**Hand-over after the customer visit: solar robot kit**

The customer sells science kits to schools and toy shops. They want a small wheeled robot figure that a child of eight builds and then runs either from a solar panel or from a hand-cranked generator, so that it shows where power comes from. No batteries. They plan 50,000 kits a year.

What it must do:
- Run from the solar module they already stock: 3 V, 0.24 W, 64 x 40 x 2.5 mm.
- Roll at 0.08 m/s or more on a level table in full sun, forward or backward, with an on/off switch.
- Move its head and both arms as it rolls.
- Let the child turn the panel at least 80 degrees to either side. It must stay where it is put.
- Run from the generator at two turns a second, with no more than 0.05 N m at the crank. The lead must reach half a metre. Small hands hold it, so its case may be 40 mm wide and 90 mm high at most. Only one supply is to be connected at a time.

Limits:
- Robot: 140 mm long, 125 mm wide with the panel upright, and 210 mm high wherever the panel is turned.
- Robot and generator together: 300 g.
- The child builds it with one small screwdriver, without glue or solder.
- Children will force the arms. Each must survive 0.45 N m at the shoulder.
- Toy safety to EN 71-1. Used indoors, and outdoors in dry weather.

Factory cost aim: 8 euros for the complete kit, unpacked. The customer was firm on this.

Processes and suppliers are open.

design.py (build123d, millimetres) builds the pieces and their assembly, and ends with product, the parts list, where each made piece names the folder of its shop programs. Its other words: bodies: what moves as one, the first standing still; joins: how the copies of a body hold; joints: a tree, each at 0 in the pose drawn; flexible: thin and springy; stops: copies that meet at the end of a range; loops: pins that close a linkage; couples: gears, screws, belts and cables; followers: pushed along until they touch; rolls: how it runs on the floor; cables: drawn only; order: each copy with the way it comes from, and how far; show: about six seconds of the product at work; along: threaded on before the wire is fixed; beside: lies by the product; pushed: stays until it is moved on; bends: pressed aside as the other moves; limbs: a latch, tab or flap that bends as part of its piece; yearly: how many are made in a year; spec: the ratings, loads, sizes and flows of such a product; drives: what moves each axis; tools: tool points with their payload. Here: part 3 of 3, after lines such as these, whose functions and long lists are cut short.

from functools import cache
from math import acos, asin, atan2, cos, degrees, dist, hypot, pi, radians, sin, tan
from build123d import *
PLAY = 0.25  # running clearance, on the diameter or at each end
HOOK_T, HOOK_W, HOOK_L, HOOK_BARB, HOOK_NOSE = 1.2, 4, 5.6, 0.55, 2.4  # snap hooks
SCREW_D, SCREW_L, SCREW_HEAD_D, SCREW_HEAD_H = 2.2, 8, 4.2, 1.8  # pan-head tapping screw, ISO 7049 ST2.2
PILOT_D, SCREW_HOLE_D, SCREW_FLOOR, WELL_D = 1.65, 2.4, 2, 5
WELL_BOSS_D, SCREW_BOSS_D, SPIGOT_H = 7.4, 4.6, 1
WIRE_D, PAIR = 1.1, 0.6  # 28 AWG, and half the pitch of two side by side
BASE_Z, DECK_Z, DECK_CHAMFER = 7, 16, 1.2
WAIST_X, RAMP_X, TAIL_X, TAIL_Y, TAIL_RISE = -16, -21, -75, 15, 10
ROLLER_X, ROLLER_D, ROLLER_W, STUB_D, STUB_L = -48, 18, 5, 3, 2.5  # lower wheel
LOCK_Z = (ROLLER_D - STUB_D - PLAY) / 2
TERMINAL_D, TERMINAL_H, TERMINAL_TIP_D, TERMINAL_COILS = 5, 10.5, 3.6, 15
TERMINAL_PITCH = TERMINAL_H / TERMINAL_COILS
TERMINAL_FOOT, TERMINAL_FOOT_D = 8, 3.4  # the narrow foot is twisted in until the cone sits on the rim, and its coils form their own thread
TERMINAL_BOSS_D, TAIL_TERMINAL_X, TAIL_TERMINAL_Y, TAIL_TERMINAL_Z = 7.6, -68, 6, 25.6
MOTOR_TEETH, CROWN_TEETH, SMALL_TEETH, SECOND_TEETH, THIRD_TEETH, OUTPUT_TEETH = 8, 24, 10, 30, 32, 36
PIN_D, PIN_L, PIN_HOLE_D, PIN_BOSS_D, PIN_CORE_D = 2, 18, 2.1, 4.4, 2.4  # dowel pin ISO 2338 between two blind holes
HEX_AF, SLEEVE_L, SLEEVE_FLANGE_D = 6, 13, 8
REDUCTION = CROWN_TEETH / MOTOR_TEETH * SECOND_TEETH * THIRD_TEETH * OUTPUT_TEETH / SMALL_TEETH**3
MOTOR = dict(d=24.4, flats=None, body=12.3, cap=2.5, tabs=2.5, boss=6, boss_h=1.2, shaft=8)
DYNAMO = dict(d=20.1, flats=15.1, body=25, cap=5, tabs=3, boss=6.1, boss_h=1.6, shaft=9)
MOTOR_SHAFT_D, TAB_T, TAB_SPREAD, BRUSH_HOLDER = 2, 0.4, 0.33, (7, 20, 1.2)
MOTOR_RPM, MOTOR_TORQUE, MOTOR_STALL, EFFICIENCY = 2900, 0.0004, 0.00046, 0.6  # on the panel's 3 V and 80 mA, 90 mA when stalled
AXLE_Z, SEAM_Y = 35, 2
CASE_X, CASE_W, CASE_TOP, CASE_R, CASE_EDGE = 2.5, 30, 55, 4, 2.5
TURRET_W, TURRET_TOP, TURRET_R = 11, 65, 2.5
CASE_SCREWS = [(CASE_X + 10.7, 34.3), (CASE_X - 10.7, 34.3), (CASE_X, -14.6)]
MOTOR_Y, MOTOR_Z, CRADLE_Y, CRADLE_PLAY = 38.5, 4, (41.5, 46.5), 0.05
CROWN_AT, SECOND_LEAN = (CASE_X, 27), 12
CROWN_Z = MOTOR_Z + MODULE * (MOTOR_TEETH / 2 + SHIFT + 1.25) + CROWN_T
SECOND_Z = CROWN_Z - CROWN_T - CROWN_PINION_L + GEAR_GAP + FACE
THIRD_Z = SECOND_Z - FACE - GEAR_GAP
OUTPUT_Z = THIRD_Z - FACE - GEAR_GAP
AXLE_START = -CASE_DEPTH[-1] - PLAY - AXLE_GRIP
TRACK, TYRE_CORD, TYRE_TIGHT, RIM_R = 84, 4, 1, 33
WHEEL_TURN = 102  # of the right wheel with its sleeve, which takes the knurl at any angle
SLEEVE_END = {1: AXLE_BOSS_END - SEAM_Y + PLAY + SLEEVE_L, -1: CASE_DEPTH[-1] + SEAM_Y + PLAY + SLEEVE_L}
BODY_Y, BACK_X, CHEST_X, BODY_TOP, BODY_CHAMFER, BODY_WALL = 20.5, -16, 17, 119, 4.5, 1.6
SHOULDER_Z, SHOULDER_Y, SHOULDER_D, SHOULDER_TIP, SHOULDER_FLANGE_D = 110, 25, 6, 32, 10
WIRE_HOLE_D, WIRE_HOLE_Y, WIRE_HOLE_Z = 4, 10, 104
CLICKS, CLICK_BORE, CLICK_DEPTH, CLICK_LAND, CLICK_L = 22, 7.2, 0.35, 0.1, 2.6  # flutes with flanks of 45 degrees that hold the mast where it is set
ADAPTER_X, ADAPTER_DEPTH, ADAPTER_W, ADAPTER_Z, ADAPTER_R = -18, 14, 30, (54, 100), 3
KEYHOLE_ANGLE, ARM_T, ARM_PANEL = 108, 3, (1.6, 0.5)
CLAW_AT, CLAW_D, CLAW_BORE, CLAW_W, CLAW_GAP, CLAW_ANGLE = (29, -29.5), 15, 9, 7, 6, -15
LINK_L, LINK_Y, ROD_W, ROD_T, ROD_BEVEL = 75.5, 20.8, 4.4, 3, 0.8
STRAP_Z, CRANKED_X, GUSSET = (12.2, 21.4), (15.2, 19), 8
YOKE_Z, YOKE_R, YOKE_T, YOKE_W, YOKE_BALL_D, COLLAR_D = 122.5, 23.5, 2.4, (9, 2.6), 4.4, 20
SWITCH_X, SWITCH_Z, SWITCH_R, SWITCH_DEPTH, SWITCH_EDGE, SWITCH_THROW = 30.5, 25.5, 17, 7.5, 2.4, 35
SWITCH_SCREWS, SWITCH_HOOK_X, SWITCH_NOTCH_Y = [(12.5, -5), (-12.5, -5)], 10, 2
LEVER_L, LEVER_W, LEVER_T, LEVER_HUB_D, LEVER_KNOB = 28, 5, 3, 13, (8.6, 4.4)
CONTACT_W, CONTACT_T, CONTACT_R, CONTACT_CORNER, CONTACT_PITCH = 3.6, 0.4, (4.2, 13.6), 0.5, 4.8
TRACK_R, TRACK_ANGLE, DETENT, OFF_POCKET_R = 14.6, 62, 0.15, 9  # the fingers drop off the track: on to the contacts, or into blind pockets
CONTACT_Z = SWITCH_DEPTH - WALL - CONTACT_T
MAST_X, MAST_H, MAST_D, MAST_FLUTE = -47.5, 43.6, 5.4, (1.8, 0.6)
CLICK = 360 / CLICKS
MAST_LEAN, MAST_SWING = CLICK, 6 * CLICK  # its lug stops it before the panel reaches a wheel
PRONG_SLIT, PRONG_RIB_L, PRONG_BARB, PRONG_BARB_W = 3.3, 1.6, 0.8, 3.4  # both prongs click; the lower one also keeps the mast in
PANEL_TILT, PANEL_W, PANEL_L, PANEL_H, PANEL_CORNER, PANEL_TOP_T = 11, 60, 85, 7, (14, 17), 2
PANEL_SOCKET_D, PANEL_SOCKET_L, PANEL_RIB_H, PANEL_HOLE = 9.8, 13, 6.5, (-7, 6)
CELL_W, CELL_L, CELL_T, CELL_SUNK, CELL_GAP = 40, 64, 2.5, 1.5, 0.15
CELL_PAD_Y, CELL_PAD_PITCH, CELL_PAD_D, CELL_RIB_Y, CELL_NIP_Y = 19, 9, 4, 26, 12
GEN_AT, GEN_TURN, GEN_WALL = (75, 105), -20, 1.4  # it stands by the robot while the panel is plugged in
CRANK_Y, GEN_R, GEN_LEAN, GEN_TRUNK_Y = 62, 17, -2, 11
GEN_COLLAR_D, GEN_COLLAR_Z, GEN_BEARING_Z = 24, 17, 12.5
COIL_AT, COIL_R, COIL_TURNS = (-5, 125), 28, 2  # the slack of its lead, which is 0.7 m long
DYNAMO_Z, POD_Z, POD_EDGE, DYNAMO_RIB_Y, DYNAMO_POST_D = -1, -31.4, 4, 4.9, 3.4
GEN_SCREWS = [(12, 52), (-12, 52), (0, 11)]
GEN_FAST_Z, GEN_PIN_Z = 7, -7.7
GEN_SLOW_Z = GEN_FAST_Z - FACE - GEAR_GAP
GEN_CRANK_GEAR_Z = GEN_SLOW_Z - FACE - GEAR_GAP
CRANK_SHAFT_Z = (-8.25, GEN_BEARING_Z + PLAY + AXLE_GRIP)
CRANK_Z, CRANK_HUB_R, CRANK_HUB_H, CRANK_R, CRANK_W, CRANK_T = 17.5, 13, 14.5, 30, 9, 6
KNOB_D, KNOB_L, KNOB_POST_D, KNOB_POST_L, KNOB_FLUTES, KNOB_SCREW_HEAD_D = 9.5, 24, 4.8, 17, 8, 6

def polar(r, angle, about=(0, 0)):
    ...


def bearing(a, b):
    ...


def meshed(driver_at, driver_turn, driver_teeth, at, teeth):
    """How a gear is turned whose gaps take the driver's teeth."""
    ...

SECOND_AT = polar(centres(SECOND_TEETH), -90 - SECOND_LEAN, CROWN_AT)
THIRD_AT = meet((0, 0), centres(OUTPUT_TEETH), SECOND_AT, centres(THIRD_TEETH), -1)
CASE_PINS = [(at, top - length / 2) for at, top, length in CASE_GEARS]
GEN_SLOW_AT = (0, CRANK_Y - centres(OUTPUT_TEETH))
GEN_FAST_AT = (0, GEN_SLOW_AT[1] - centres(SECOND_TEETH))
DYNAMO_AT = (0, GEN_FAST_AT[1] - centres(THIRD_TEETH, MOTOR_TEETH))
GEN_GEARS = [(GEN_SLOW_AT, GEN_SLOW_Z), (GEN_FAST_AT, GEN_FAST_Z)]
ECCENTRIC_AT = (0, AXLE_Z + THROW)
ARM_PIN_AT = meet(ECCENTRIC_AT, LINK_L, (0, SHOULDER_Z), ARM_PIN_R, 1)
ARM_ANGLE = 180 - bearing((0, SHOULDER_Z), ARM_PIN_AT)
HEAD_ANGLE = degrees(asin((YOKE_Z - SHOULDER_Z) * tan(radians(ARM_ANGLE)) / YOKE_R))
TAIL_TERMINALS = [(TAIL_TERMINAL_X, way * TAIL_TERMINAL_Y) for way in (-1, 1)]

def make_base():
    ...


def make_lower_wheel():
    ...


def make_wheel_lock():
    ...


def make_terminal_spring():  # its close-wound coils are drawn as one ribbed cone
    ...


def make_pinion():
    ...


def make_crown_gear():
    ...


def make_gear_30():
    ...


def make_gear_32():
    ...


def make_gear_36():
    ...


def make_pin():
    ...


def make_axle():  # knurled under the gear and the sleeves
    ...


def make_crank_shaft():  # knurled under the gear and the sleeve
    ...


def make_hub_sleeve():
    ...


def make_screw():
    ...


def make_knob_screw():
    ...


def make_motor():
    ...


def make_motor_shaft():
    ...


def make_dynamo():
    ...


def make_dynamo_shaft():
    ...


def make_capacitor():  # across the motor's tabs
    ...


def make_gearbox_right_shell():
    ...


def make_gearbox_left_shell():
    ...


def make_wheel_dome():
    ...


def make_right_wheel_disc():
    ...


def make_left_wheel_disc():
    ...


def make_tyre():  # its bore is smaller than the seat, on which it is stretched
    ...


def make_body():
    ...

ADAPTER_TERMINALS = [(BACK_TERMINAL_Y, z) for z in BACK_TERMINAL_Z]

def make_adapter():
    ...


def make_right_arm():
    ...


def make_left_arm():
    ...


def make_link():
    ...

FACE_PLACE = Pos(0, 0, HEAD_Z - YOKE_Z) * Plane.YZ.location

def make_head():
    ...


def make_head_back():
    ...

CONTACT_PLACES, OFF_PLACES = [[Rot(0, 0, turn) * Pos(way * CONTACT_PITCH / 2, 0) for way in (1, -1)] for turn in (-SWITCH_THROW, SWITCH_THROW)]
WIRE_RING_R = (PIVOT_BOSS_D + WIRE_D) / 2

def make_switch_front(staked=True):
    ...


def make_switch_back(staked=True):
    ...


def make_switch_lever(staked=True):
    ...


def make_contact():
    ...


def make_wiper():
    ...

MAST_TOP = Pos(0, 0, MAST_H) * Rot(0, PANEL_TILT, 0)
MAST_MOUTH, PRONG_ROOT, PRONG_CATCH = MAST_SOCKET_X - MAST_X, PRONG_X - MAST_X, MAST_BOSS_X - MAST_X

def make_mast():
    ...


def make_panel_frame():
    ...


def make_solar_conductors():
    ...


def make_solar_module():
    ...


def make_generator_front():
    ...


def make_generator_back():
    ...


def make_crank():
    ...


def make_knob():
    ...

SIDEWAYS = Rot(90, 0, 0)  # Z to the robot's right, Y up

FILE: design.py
GEARBOX = Pos(0, SEAM_Y, AXLE_Z) * SIDEWAYS
MOTOR_PLACE = GEARBOX * Pos(CASE_X, MOTOR_Y, MOTOR_Z) * SIDEWAYS
RIGHT_WHEEL = Pos(0, -TRACK / 2, AXLE_Z) * SIDEWAYS * Rot(0, 0, WHEEL_TURN)
LEFT_WHEEL = Pos(0, TRACK / 2, AXLE_Z) * Rot(-90, 0, 0) * Rot(0, 0, -90)
WHEELS = {1: RIGHT_WHEEL, -1: LEFT_WHEEL}
RIGHT_ARM = Pos(0, -SHOULDER_Y, SHOULDER_Z) * SIDEWAYS * Rot(0, 0, ARM_ANGLE)
LEFT_ARM = Pos(0, SHOULDER_Y, SHOULDER_Z) * SIDEWAYS * Rot(0, 0, -ARM_ANGLE)
LINK = Pos(ECCENTRIC_AT[0], LINK_Y, ECCENTRIC_AT[1]) * Rot(-90, 0, 0) * Rot(0, 0, -bearing(ECCENTRIC_AT, ARM_PIN_AT))
HEAD = Pos(0, 0, YOKE_Z) * Rot(0, 0, -HEAD_ANGLE)
ADAPTER = Pos(ADAPTER_X, 0, 0) * Plane.YZ.location
SWITCH = Pos(SWITCH_X, 0, SWITCH_Z) * Plane.YZ.location
LEVER = SWITCH * Rot(0, 0, -SWITCH_THROW)
MAST = Pos(MAST_X, 0, SHOULDER_Z) * Rot(MAST_LEAN, 0, 0)
PANEL = MAST * MAST_TOP * Pos(0, 0, PANEL_H + PANEL_SOCKET_L)
CELL = PANEL * Pos(0, 0, -CELL_SUNK - CELL_T)
GENERATOR = Pos(*GEN_AT) * Rot(0, 0, GEN_TURN) * SIDEWAYS
DYNAMO_PLACE = GENERATOR * Pos(*DYNAMO_AT, DYNAMO_Z)
CRANK = GENERATOR * Pos(0, CRANK_Y, CRANK_Z)
KNOB = CRANK * Pos(-CRANK_R, 0, CRANK_T + PLAY)
CROWN_TURN = 90 + 180 / CROWN_TEETH
SECOND_TURN = meshed(CROWN_AT, CROWN_TURN, SMALL_TEETH, SECOND_AT, SECOND_TEETH)
THIRD_TURN = meshed(SECOND_AT, SECOND_TURN, SMALL_TEETH, THIRD_AT, THIRD_TEETH)
OUTPUT_TURN = meshed(THIRD_AT, THIRD_TURN, SMALL_TEETH, (0, 0), OUTPUT_TEETH)
GEN_SLOW_TURN = meshed((0, CRANK_Y), 0, OUTPUT_TEETH, GEN_SLOW_AT, SMALL_TEETH)
GEN_FAST_TURN = meshed(GEN_SLOW_AT, GEN_SLOW_TURN, SECOND_TEETH, GEN_FAST_AT, SMALL_TEETH)
DYNAMO_TURN = meshed(GEN_FAST_AT, GEN_FAST_TURN, THIRD_TEETH, DYNAMO_AT, MOTOR_TEETH)

if __name__ == "__main__":
    pin, screw_, sleeve, pinion, spring = make_pin(), make_screw(), make_hub_sleeve(), make_pinion(), make_terminal_spring()
    second, third, output = make_gear_30(), make_gear_32(), make_gear_36()
    dome, tyre, contact, wiper = make_wheel_dome(), make_tyre(), make_contact(), make_wiper()
    assembly = Compound(children=[
        Location() * make_base(),  # Base-1
        Pos(ROLLER_X, 0, ROLLER_D / 2) * SIDEWAYS * make_lower_wheel(),  # Lower wheel-1
        Pos(ROLLER_X, 0, LOCK_Z) * make_wheel_lock(),  # Wheel lock-1
        *[Pos(*at, TAIL_TERMINAL_Z) * spring for at in TAIL_TERMINALS],  # Terminal spring
        *[ADAPTER * Pos(*at, -ADAPTER_DEPTH) * Rot(180, 0, 0) * spring for at in ADAPTER_TERMINALS],  # Terminal spring
        GEARBOX * make_gearbox_right_shell(),  # Gearbox right shell-1
        GEARBOX * make_gearbox_left_shell(),  # Gearbox left shell-1
        *[GEARBOX * Pos(*at, SPIGOT_H + SCREW_FLOOR) * screw_ for at in CASE_SCREWS],  # Screw
        *[GEARBOX * Pos(*at, middle - PIN_L / 2) * pin for at, middle in CASE_PINS],  # Pin
        MOTOR_PLACE * make_motor(),  # Motor-1
        MOTOR_PLACE * make_motor_shaft(),  # Motor shaft-1
        GEARBOX * Pos(CASE_X, MOTOR_Y + MOTOR["body"] + MOTOR["tabs"] - 0.6, MOTOR_Z) * make_capacitor(),  # Capacitor-1
        MOTOR_PLACE * Pos(0, 0, MOTOR["shaft"]) * pinion,  # Pinion-1
        GEARBOX * Pos(*CROWN_AT, CROWN_Z) * Rot(0, 0, CROWN_TURN) * make_crown_gear(),  # Crown gear-1
        GEARBOX * Pos(*SECOND_AT, SECOND_Z) * Rot(0, 0, SECOND_TURN) * second,  # Gear 30-1
        GEARBOX * Pos(*THIRD_AT, THIRD_Z) * Rot(0, 0, THIRD_TURN) * third,  # Gear 32-1
        GEARBOX * Pos(0, 0, OUTPUT_Z) * Rot(0, 0, OUTPUT_TURN) * output,  # Gear 36-1
        GEARBOX * Pos(0, 0, AXLE_START) * make_axle(),  # Axle-1
        *[place * Pos(0, 0, SLEEVE_END[side] - SLEEVE_L - TRACK / 2) * sleeve for side, place in WHEELS.items()],  # Hub sleeve
        RIGHT_WHEEL * make_right_wheel_disc(),  # Right wheel disc-1
        LEFT_WHEEL * make_left_wheel_disc(),  # Left wheel disc-1
        *[place * dome for place in WHEELS.values()],  # Wheel dome
        *[place * tyre for place in WHEELS.values()],  # Tyre
        *[place * Pos(0, 0, SLEEVE_END[side] + SCREW_FLOOR - TRACK / 2) * screw_ for side, place in WHEELS.items()],  # Screw
        Location() * make_body(),  # Body-1
        ADAPTER * make_adapter(),  # Adapter-1
        RIGHT_ARM * make_right_arm(),  # Right arm-1
        LEFT_ARM * make_left_arm(),  # Left arm-1
        LINK * make_link(),  # Link-1
        HEAD * make_head(),  # Head-1
        HEAD * FACE_PLACE * make_head_back(),  # Head back-1
        SWITCH * make_switch_back(),  # Switch back-1
        SWITCH * make_switch_front(),  # Switch front-1
        *[SWITCH * Pos(*at, -SPIGOT_H - SCREW_FLOOR) * Rot(180, 0, 0) * screw_ for at in SWITCH_SCREWS],  # Screw
        LEVER * make_switch_lever(),  # Switch lever-1
        *[SWITCH * place * Pos(0, 0, z) * contact for z in (-CONTACT_Z - CONTACT_T, CONTACT_Z) for place in CONTACT_PLACES],  # Contact
        *[LEVER * Rot(0, turn, 0) * Pos(0, 0, LEVER_T / 2) * wiper for turn in (180, 0)],  # Wiper
        MAST * make_mast(),  # Mast-1
        PANEL * make_panel_frame(),  # Panel frame-1
        CELL * make_solar_module(),  # Solar module-1
        CELL * make_solar_conductors(),  # Solar conductors-1
        GENERATOR * make_generator_back(),  # Generator back-1
        GENERATOR * make_generator_front(),  # Generator front-1
        *[GENERATOR * Pos(*at, SPIGOT_H + SCREW_FLOOR) * screw_ for at in GEN_SCREWS],  # Screw
        *[GENERATOR * Pos(*at, GEN_PIN_Z) * pin for at, _ in GEN_GEARS],  # Pin
        DYNAMO_PLACE * make_dynamo(),  # Dynamo-1
        DYNAMO_PLACE * make_dynamo_shaft(),  # Dynamo shaft-1
        DYNAMO_PLACE * Pos(0, 0, DYNAMO["shaft"] - 0.3) * Rot(0, 0, DYNAMO_TURN) * pinion,  # Pinion-2
        GENERATOR * Pos(*GEN_SLOW_AT, GEN_SLOW_Z) * Rot(0, 0, GEN_SLOW_TURN) * second,  # Gear 30-2
        GENERATOR * Pos(*GEN_FAST_AT, GEN_FAST_Z) * Rot(0, 0, GEN_FAST_TURN) * third,  # Gear 32-2
        GENERATOR * Pos(0, CRANK_Y, GEN_CRANK_GEAR_Z) * output,  # Gear 36-2
        GENERATOR * Pos(0, CRANK_Y, CRANK_SHAFT_Z[0]) * make_crank_shaft(),  # Crank shaft-1
        GENERATOR * Pos(0, CRANK_Y, GEN_BEARING_Z + PLAY) * sleeve,  # Hub sleeve-3
        CRANK * make_crank(),  # Crank-1
        GENERATOR * Pos(0, CRANK_Y, GEN_BEARING_Z + PLAY + SLEEVE_L + SCREW_FLOOR) * screw_,  # Screw-11
        KNOB * make_knob(),  # Knob-1
        KNOB * Pos(0, 0, KNOB_POST_L - PLAY) * make_knob_screw(),  # Knob screw-1
    ])

GREEN, ORANGE, YELLOW = "clear #3fae10 plastic", "clear #f86400 plastic", "clear #f5c800 plastic"
MOTOR_NAME = "small brushed DC motor 300, 3 V, 3500 rpm, knurled shaft"
DYNAMO_NAME = "small brushed DC motor 130, 6 V, 12500 rpm, knurled shaft"
SOLAR_NAME = "small solar panel 3 V 0.24 W, 64 x 40 x 2.5, epoxy"


def point(place, x=0, y=0, z=0):
    return [round(v, 3) for v in (place * Pos(x, y, z)).position]

def direction(place, x=0, y=0, z=1):
    return [round(v, 6) for v in (place * Pos(x, y, z)).position - place.position]


def moulded(names, finish, material="ABS", **more):
    return {name: {"folder": name.lower().replace(" ", "_"), "material": material, "finish": finish, **more} for name in names}


def copies(name, *numbers):
    return [f"{name}-{n}" for n in numbers]


def hinge(name, on, moves, place, **more):
    return {"name": name, "type": "hinge", "on": on, "moves": moves, "at": point(place), "axis": direction(place), **more}


def gears(follows, drive, ratio, follower, driver):
    return {"follows": follows, "drive": drive, "ratio": ratio, "between": [follower, driver]}


def put(names, way=None, travel=20, **more):
    return {"put": [names] if isinstance(names, str) else names, **({"from": way, "travel": travel} if way else {}), **more}


def group(name, *steps):
    return {"group": name, "steps": list(steps)}


def along(place, *points, body="frame"):
    return [[body, point(place, *p)] for p in points]


def on_back_spring(way, out, angle):
    """Where a lead is caught in the coils of one of the adapter's springs; red takes the lower."""
    return ADAPTER_X - ADAPTER_DEPTH - out, *polar(TERMINAL_D / 2 - 0.2, angle, ADAPTER_TERMINALS[way < 0])


def motor_lead(way):
    """From a motor tab through the turret and the body's back to a spring on the tail; -1 is red, on the right."""
    x, y, tab = CASE_X + way * PAIR, way * WIRE_HOLE_Y, MOTOR_Y + MOTOR["body"] + 1.4
    turret = [(CASE_X + way * MOTOR["d"] * TAB_SPREAD, tab, MOTOR_Z - 1.2), (CASE_X + way * 4.5, tab, 1), (CASE_X + way * 1.5, tab + 3, 0.3),
              (x, TURRET_TOP - 5, 0), (x, TURRET_TOP + 1, 0)]
    chest = [(x - 1.5, SEAM_Y + way * 1.5, 106), (-5, y * 0.7, 107.5), (BACK_X + 3, y, WIRE_HOLE_Z), (BACK_X - 2, y, WIRE_HOLE_Z)]
    back = [(-27, y * 0.7, 103), (-33.5, way * 2 + 2, 98), (-34, way * 1.5 + 3, 80), (-34.5, way * 1.5 + 2, 55), (-41, way * 3, 38),
            (-55, way * TAIL_TERMINAL_Y, 32), (TAIL_TERMINAL_X + 2.2, way * TAIL_TERMINAL_Y, TAIL_TERMINAL_Z + 7)]
    return along(GEARBOX, *turret) + along(Location(), *chest, *back)


def switch_lead(way, inner):
    """From a contact to a spring: the inner contact's lead runs to the adapter, the outer one's to the tail."""
    z, across = way * (CONTACT_Z - WIRE_D / 2), -PAIR if inner else PAIR
    y, deck = way * (24.2 + 1.5 * inner), DECK_Z + WIRE_D
    start = point(CONTACT_PLACES[inner], 0, CONTACT_R[0] + 0.8, z)
    round_boss = lambda *angles: [(*polar(WIRE_RING_R, angle), way * (CONTACT_Z - DETENT - WIRE_D / 2)) for angle in angles]
    inside = {(-1, 1): [*round_boss(110, 135, 160), (-6.8, 0.9, -4.5), (-10.5, 1.6, -2.8)],
              (-1, 0): [*round_boss(-5, -45, -90, -135, -160), (-6.8, -0.5, -4.5), (-10.5, 0.5, -1.6)],
              (1, 0): [(9.5, 1.6, 3.6)],
              (1, 1): [*round_boss(110, 135, 180, 225, 270, 315, 340), (6.8, -0.5, 4.5), (10.5, 0.5, 1.4)]}[way, inner]
    notch = [(way * r, SWITCH_NOTCH_Y, across) for r in (SWITCH_R - 2.5, SWITCH_R + 1)]
    side = [(SWITCH_X + across, way * (23 + inner), 27), (27 + across, y + way * 2.5, 20.5), *[(x, y, deck) for x in (18, 0, WAIST_X)]]
    if inner:
        rise = [(-46, -12, 42), (-48, -8, 58), (-42, -9, 71)] if way < 0 else [(-38, 12, 44), (-39, 4, 66), (-38.5, -3, 83)]
        rear = [(-30, way * 21, 24), *rise, on_back_spring(way, 7, -90 if way < 0 else -45)]
    else:
        rear = [(-34, way * 21, 20.5), (-55, way * 14, 25), (TAIL_TERMINAL_X + 1.7, way * (TAIL_TERMINAL_Y + 1.7), TAIL_TERMINAL_Z + 4)]
    return along(SWITCH, start, *inside, *notch) + along(Location(), *side, *rear)


def panel_lead(way):
    """From a pad of the solar module down behind the mast to a spring on the adapter."""
    x, y = PANEL_HOLE
    frame = [(x + way * CELL_PAD_PITCH / 2, CELL_PAD_Y, -WIRE_D / 2), (x + way * 1.5, CELL_NIP_Y, -0.4),
             *[(x + way * PAIR, y + v, z) for v, z in ((1.8, -1.5), (-0.8, -4.5), (-1.5, -11))]]
    loop = ([(-55, -4, 140), (-59.5, -4, 130), (-59.5, -5, 120), (-56, -6, 109), (-48, -7, 100), (-43, -13, 92), (-39, -14.5, 84)] if way < 0
            else [(-53.5, -1, 140), (-55.5, -3, 125), (-53, -5.5, 114), (-46.5, -6.5, 106), (-39.5, -8.5, 100.5)])
    return along(CELL, *frame, body="mast") + along(Location(), *loop, on_back_spring(way, 5, 140 if way < 0 else 90))


def generator_lead(way):
    """From a dynamo tab once round the back shell's lowest boss, which takes any pull, through the slit and out under the foot.

    Its end goes into the adapter's springs in place of the panel's. The springs would take both, so only the instructions keep the two supplies apart."""
    x, under, tab = way * PAIR, DYNAMO_AT[1] - DYNAMO["flats"] / 2 - 1.3, DYNAMO_Z - DYNAMO["body"] - 2
    pod = [(way * DYNAMO["d"] * TAB_SPREAD, DYNAMO_AT[1] - 1, tab), (way * 5, under + 3.6, tab + 0.2), (way * 2, under, tab + 3.5),
           (x, under, -14), (1 + x, under - 1, -9.5 + x / 2), (2.6 + x / 2, 16.5, -7.2 + x)]
    turn = [(*polar(3 * WIRE_D, -45 * k, GEN_SCREWS[-1]), -6.8 + x + 0.45 * k) for k in range(9)]
    slit = [(2.4, 8.3, -2.6 + x), (0.5, 6.2, -2.2 + x), (0, 4.4, -2.2 + x), (0, 3, -2.2 + x)]
    arch_ = [(0, 1.6 - x, -4.5), (x * 0.7, 1.1 - x * 0.7, -10), (x, PAIR, -22)]
    coil = [(*polar(COIL_R + x, 60 + 45 * k, COIL_AT), PAIR + 2 * PAIR * k / 8) for k in range(8 * COIL_TURNS + 4)]
    start = [(*polar(x, side, (GEN_AT[0] + u, GEN_AT[1] + v)), PAIR) for u, v, side in ((4, 40, 30), (-22, 42, 110))]
    end = [(*polar(x, side, at), z) for at, side, z in (((-31, 85), 180, 2.5), ((-48, 58), 150, 1), ((-68, 40), 140, PAIR))]
    return along(GENERATOR, *pod, *turn, *slit, *arch_) + along(Location(), *start, *coil, *end)


UP, DOWN, LEFT, RIGHT, AHEAD, BEHIND = [0, 0, 1], [0, 0, -1], [0, 1, 0], [0, -1, 0], [1, 0, 0], [-1, 0, 0]
OUT = direction(GENERATOR)
PRONGS = {"upper prong": 1, "lower prong": -1}
GENERATOR_FIXED = ["Generator back-1", "Generator front-1", "Dynamo-1", *copies("Pin", 4, 5), *copies("Screw", 8, 9, 10)]
CRANK_COPIES = ["Crank shaft-1", "Gear 36-2", "Hub sleeve-3", "Crank-1", "Screw-11", "Knob screw-1"]

product = {
    "name": "Solar and hand-crank robot kit",
    "yearly": 50000,
    "pieces": {
        **moulded(["Base", "Wheel lock"], "#f26a0a plastic"),
        # The ABS of the clear pieces is its transparent grade, MABS
        **moulded(["Body"], ORANGE),
        **moulded(["Wheel dome", "Right wheel disc", "Left wheel disc"], YELLOW),
        **moulded(["Gearbox right shell", "Gearbox left shell", "Adapter", "Right arm", "Left arm", "Link", "Head", "Head back",
                   "Panel frame", "Generator back", "Generator front", "Crank", "Knob"], GREEN),
        **moulded(["Switch back", "Switch front", "Switch lever"], GREEN, set=True),
        **moulded(["Mast"], GREEN, "PC"),
        **moulded(["Lower wheel", "Pinion", "Crown gear", "Gear 30", "Gear 32", "Gear 36", "Hub sleeve"], "white plastic", "acetal (POM)"),
        **moulded(["Tyre"], "#7cbf3c rubber", "TPE"),
        "Axle": {"folder": "axle", "material": "cold-heading steel C10C", "finish": "nickel steel"},
        "Crank shaft": {"folder": "crank_shaft", "material": "cold-heading steel C10C", "finish": "nickel steel"},
        "Contact": {"folder": "contact", "material": "brass C260", "finish": "brass"},
        "Wiper": {"folder": "wiper", "material": "phosphor bronze", "finish": "bronze", "flexible": True},
        "Pin": {"bought": f"ISO2338 {PIN_D}x{PIN_L}"},
        "Screw": {"bought": f"TAPPING {SCREW_D}x{SCREW_L}"},
        "Knob screw": {"bought": "washer-head tapping screw 2.2 x 8, head 6", "material": "steel", "finish": "zinc steel", "grams": 0.4,
                       "threads": [{"male": True, "d": SCREW_D, "pitch": -0.8, "from": [0, 0, 0], "to": [0, 0, -SCREW_L]}]},
        "Terminal spring": {"bought": "conical spring terminal 5 x 18.5 with a twist-in foot, close wound, nickel plated",
                            "material": "spring steel", "finish": "nickel steel", "grams": 0.6, "flexible": True,
                            "threads": [{"male": True, "d": TERMINAL_FOOT_D, "pitch": -TERMINAL_PITCH, "from": [0, 0, 0], "to": [0, 0, -TERMINAL_FOOT]}]},
        "Motor": {"bought": MOTOR_NAME, "material": "steel", "finish": "zinc steel", "grams": 21.6},
        "Motor shaft": {"bought": MOTOR_NAME, "material": "steel", "finish": "steel", "grams": 0.24},
        "Dynamo": {"bought": DYNAMO_NAME, "material": "steel", "finish": "zinc steel", "grams": 16.6},
        "Dynamo shaft": {"bought": DYNAMO_NAME, "material": "steel", "finish": "steel", "grams": 0.27},
        "Capacitor": {"bought": "ceramic disc capacitor 100 nF 50 V, tinned leads", "material": "ceramic", "finish": "#c8842c plastic", "grams": 0.15},
        "Solar module": {"bought": SOLAR_NAME, "material": "fibreglass and epoxy", "finish": "#0a1018 plastic", "grams": 10},
        "Solar conductors": {"bought": SOLAR_NAME, "material": "tinned copper", "finish": "tinned", "grams": 0.2},  # the module's own lines and pads
    },
    "bodies": {
        "frame": ["Base-1"],
        "wheels": ["Axle-1", "Gear 36-1", "Right wheel disc-1", "Left wheel disc-1",
                   *copies("Hub sleeve", 1, 2), *copies("Wheel dome", 1, 2), *copies("Tyre", 1, 2), *copies("Screw", 4, 5)],
        "third gear": ["Gear 32-1"],
        "second gear": ["Gear 30-1"],
        "crown gear": ["Crown gear-1"],
        "motor rotor": ["Motor shaft-1", "Pinion-1"],
        "lower wheel": ["Lower wheel-1"],
        "link": ["Link-1"],
        "left arm": ["Left arm-1"],
        "head": ["Head-1", "Head back-1"],
        "right arm": ["Right arm-1"],
        "lever": ["Switch lever-1", *copies("Wiper", 1, 2)],
        "mast": ["Mast-1", "Panel frame-1", "Solar module-1", "Solar conductors-1"],
        "crank": CRANK_COPIES,
        "knob": ["Knob-1"],
        "slow gear": ["Gear 30-2"],
        "fast gear": ["Gear 32-2"],
        "dynamo rotor": ["Dynamo shaft-1", "Pinion-2"],
    },
    "joins": [
        *[[name, "Base-1", "snap"] for name in ("Gearbox right shell-1", "Body-1", "Switch back-1", "Wheel lock-1")],
        *[[name, "Body-1", "snap"] for name in ("Adapter-1", "Head-1", "Mast-1")],
        *[[name, "Panel frame-1", "snap"] for name in ("Mast-1", "Solar module-1")],
        *[[name, "Axle-1", "press"] for name in ("Gear 36-1", *copies("Hub sleeve", 1, 2))],
        *[[name, "Crank shaft-1", "press"] for name in ("Gear 36-2", "Hub sleeve-3")],
        ["Pinion-1", "Motor shaft-1", "press"],
        ["Pinion-2", "Dynamo shaft-1", "press"],
        *[[f"Tyre-{n}", f"Wheel dome-{n}", "press"] for n in (1, 2)],  # stretched over the flange into the groove
        *[[name, "Generator back-1", "press"] for name in copies("Pin", 4, 5)],
        *[["Switch back-1", name, "stake"] for name in copies("Contact", 1, 2)],  # hot, after the leads are soldered on
        *[["Switch front-1", name, "stake"] for name in copies("Contact", 3, 4)],
        *[["Switch lever-1", name, "stake"] for name in copies("Wiper", 1, 2)],
        ["Wheel dome-1", "Right wheel disc-1", "weld"],  # ultrasonic, all round the flange; the three pegs locate it
        ["Wheel dome-2", "Left wheel disc-1", "weld"],
        ["Head back-1", "Head-1", "weld"],  # ultrasonic, all round the rim; the lip locates it
        ["Capacitor-1", "Motor-1", "solder"],
        ["Crank-1", "Hub sleeve-3", "rests"],  # keyed on the hexagon and held by its screw
        # It lies in its pod, shut in by both shells
        *[["Dynamo-1", shell, "rests"] for shell in ("Generator back-1", "Generator front-1")],
    ],
    "joints": [
        hinge("wheels", "frame", "wheels", Pos(0, 0, AXLE_Z) * Rot(-90, 0, 0)),
        hinge("third gear", "frame", "third gear", GEARBOX * Pos(*THIRD_AT, THIRD_Z)),
        hinge("second gear", "frame", "second gear", GEARBOX * Pos(*SECOND_AT, SECOND_Z)),
        hinge("crown gear", "frame", "crown gear", GEARBOX * Pos(*CROWN_AT, CROWN_Z)),
        hinge("motor rotor", "frame", "motor rotor", MOTOR_PLACE),
        hinge("lower wheel", "frame", "lower wheel", Pos(ROLLER_X, 0, ROLLER_D / 2) * Rot(-90, 0, 0)),
        hinge("strap", "wheels", "link", LINK * Pos(0, 0, sum(STRAP_Z) / 2)),
        hinge("left shoulder", "frame", "left arm", LEFT_ARM),
        hinge("neck", "frame", "head", HEAD),
        hinge("right shoulder", "frame", "right arm", RIGHT_ARM),
        hinge("switch", "frame", "lever", SWITCH, range=[0, 2 * SWITCH_THROW], holds_by=["Wiper-1", "Contact-1"]),
        # A pull of some 20 N frees the mast's barb, for running on the generator
        hinge("mast", "frame", "mast", MAST * Pos(PRONG_ROOT, 0, 0) * Rot(0, 90, 0),
              range=[-MAST_SWING - MAST_LEAN, MAST_SWING - MAST_LEAN], holds_by=["upper prong", "Body-1"]),
        hinge("crank", "frame", "crank", CRANK, holds_by="hand"),
        hinge("knob", "crank", "knob", KNOB),
        hinge("slow gear", "frame", "slow gear", GENERATOR * Pos(*GEN_SLOW_AT, GEN_SLOW_Z)),
        hinge("fast gear", "frame", "fast gear", GENERATOR * Pos(*GEN_FAST_AT, GEN_FAST_Z)),
        hinge("dynamo rotor", "frame", "dynamo rotor", DYNAMO_PLACE),
    ],
    "stops": [
        *[{"joint": "switch", "at": at, "between": ["Switch lever-1", "Switch back-1"]} for at in (0, 2 * SWITCH_THROW)],
        *[{"joint": "mast", "at": way * MAST_SWING - MAST_LEAN, "between": ["Mast-1", "Body-1"]} for way in (1, -1)],
    ],
    "limbs": [{"name": name, "of": "Mast-1", "box": [[PRONG_ROOT + 1, -MAST_D, min(way, way * MAST_D)], [PRONG_CATCH + 2 * HOOK_NOSE, MAST_D, max(way, way * MAST_D)]],
               "at": point(MAST, PRONG_ROOT + 1, 0, way * (PRONG_SLIT + CLICK_BORE) / 4), "axis": direction(MAST, 0, way, 0), "range": [0, 3.5]} for name, way in PRONGS.items()],
    "loops": [
        {"between": ["link", "left arm"], "at": point(LINK, LINK_L, 0, ROD_T / 2), "axis": LEFT},
    ],
    "followers": [
        {"joint": "neck", "between": ["Head-1", "Left arm-1"], "pushed": True},
        {"joint": "right shoulder", "between": ["Right arm-1", "Head-1"], "pushed": True},
        *[{"joint": name, "between": [name, "Body-1"], "toward": -1} for name in PRONGS],
    ],
    "couples": [
        gears("third gear", "wheels", OUTPUT_TEETH / SMALL_TEETH, "Gear 32-1", "Gear 36-1"),
        gears("second gear", "third gear", -THIRD_TEETH / SMALL_TEETH, "Gear 30-1", "Gear 32-1"),
        gears("crown gear", "second gear", -SECOND_TEETH / SMALL_TEETH, "Crown gear-1", "Gear 30-1"),
        gears("motor rotor", "crown gear", CROWN_TEETH / MOTOR_TEETH, "Pinion-1", "Crown gear-1"),
        gears("slow gear", "crank", -OUTPUT_TEETH / SMALL_TEETH, "Gear 30-2", "Gear 36-2"),
        gears("fast gear", "slow gear", -SECOND_TEETH / SMALL_TEETH, "Gear 32-2", "Gear 30-2"),
        gears("dynamo rotor", "fast gear", -THIRD_TEETH / MOTOR_TEETH, "Pinion-2", "Gear 32-2"),
    ],
    "bends": [["Wiper-1", "Switch back-1"], ["Wiper-2", "Switch front-1"]],
    "rolls": {"along": AHEAD, "wheels": [["wheels", "Tyre-1", "Tyre-2"], ["lower wheel", "Lower wheel-1"]], "driven_by": "wheels"},
    "drives": [{"joint": "wheels", "by": ["Motor-1", "Motor shaft-1"], "rated": round(MOTOR_TORQUE * REDUCTION * EFFICIENCY, 3),
                "peak": round(MOTOR_STALL * REDUCTION * EFFICIENCY, 3), "speed": round(6 * MOTOR_RPM / REDUCTION), "brake": False}],
    "tools": [{"on": f"{name} arm-1", "at": point(place, *CLAW_AT, way * CLAW_W / 2), "payload_kg": 0}
              for name, place, way in (("Right", RIGHT_ARM, 1), ("Left", LEFT_ARM, -1))],
    # The generator is held in the hand when it drives the robot, and only stands by while the panel does
    "beside": [*GENERATOR_FIXED, *CRANK_COPIES, "Knob-1", "Gear 30-2", "Gear 32-2", "Dynamo shaft-1", "Pinion-2"],
    # One rail: 3 V, 80 mA from the solar module, or 2.4 V from the dynamo at 120 rpm of the crank; only the instructions rule out both at once.
    # Neither gives enough current to need a fuse.
    # Supply -> the adapter's two springs -> both poles of the switch (red in its back, black in its front)
    # -> the tail's two springs -> the motor, with 100 nF across its tabs. The switch is the stop; there is no driver or sensor.
    "cables": [{"d": WIRE_D, "finish": f"{colour} plastic", "through": run} for way, colour in ((-1, "red"), (1, "black"))
               for run in (panel_lead(way), switch_lead(way, 1), switch_lead(way, 0), motor_lead(way), generator_lead(way))],
    "order": [
        group("motor", put(["Motor-1", "Motor shaft-1"]), put("Pinion-1", DOWN), put("Capacitor-1", UP)),
        group("axle", put("Axle-1"), put("Gear 36-1", LEFT, 35)),
        group("gearbox", put("Gearbox right shell-1"), put(copies("Pin", 1, 2, 3), LEFT), put("Crown gear-1", LEFT), put("@motor", LEFT, 30), put("Gear 30-1", LEFT),
              put("Gear 32-1", LEFT), put("@axle", LEFT, 50), put("Gearbox left shell-1", LEFT, 25), put(copies("Screw", 1, 2, 3), RIGHT, 30),
              put("Hub sleeve-1", RIGHT), put("Hub sleeve-2", LEFT)),
        group("lever", put("Switch lever-1"), put("Wiper-1", BEHIND), put("Wiper-2", AHEAD)),
        group("switch front", put("Switch front-1"), put(copies("Contact", 3, 4), BEHIND)),
        group("switch", put("Switch back-1"), put(copies("Contact", 1, 2), AHEAD), put("@lever", AHEAD), put("@switch front", AHEAD),
              put(copies("Screw", 6, 7), BEHIND)),
        group("right wheel", put("Wheel dome-1"), put("Right wheel disc-1", LEFT), put("Tyre-1", LEFT)),
        group("left wheel", put("Wheel dome-2"), put("Left wheel disc-1", RIGHT), put("Tyre-2", RIGHT)),
        group("adapter", put("Adapter-1"), put(copies("Terminal spring", 3, 4), BEHIND)),
        group("left arm", put("Left arm-1"), put("Link-1", RIGHT, 8)),
        group("head", put("Head-1"), put("Head back-1", direction(HEAD, -1, 0, 0))),
        group("panel", put("Panel frame-1"), put(["Solar module-1", "Solar conductors-1"], direction(PANEL))),
        group("dynamo", put(["Dynamo-1", "Dynamo shaft-1"]), put("Pinion-2", OUT)),
        group("crank shaft", put("Crank shaft-1"), put("Gear 36-2", direction(GENERATOR, z=-1))),
        group("generator", put("Generator back-1"), put(copies("Pin", 4, 5), OUT), put("@dynamo", OUT, 40), put("@crank shaft", OUT),
              put("Gear 30-2", OUT), put("Gear 32-2", OUT), put("Generator front-1", OUT, 30), put(copies("Screw", 8, 9, 10), OUT, 30),
              put("Hub sleeve-3", OUT), put("Crank-1", OUT), put("Screw-11", OUT), put("Knob-1", OUT, 25), put("Knob screw-1", OUT)),
        put("Base-1"),
        put("Lower wheel-1", DOWN),
        put("Wheel lock-1", DOWN),
        put(copies("Terminal spring", 1, 2), UP),
        put("@gearbox", UP, 40),
        put("Body-1", UP, 100),
        put("@adapter", BEHIND),
        put("@left arm", LEFT, turn={"at": point(LEFT_ARM), "axis": RIGHT, "angle": ARM_ANGLE - KEYHOLE_ANGLE}),
        put("Right arm-1", RIGHT, turn={"at": point(RIGHT_ARM), "axis": RIGHT, "angle": 180 - KEYHOLE_ANGLE - ARM_ANGLE}),
        put("@switch", UP, 30),
        put("@right wheel", RIGHT),
        put("@left wheel", LEFT, 30),
        put("Screw-4", RIGHT, 30),  # the hexagon takes the wheel's torque, and the thread that the screw forms locks it
        put("Screw-5", LEFT, 40),
        # The head has no thread: its yoke follows the leaning forks down, and so turns a little
        put("@head", UP, 16, lead=-round(2 * pi * YOKE_R * cos(radians(HEAD_ANGLE + 4)) / tan(radians(ARM_ANGLE))), at=point(HEAD)),
        put("Mast-1", BEHIND, 30),
        put("@panel", direction(PANEL)),
        put("@generator", UP),
    ],
    "show": [
        {"move": {"switch": 2 * SWITCH_THROW, "mast": -2 * CLICK}, "seconds": 0.7},
        {"move": {"switch": 0, "mast": 0}, "seconds": 0.8},
        {"move": {"wheels": 720}, "seconds": 4.3, "steady": True},
        {"move": {"crank": 720}, "seconds": 1, "steady": True},
    ],
    "spec": {
        "grams": 200,
        "loads": [{"joint": "crank", "newton_metres": 0.05}],
        "volts": 3,
        "watts": 0.24,
    },
}
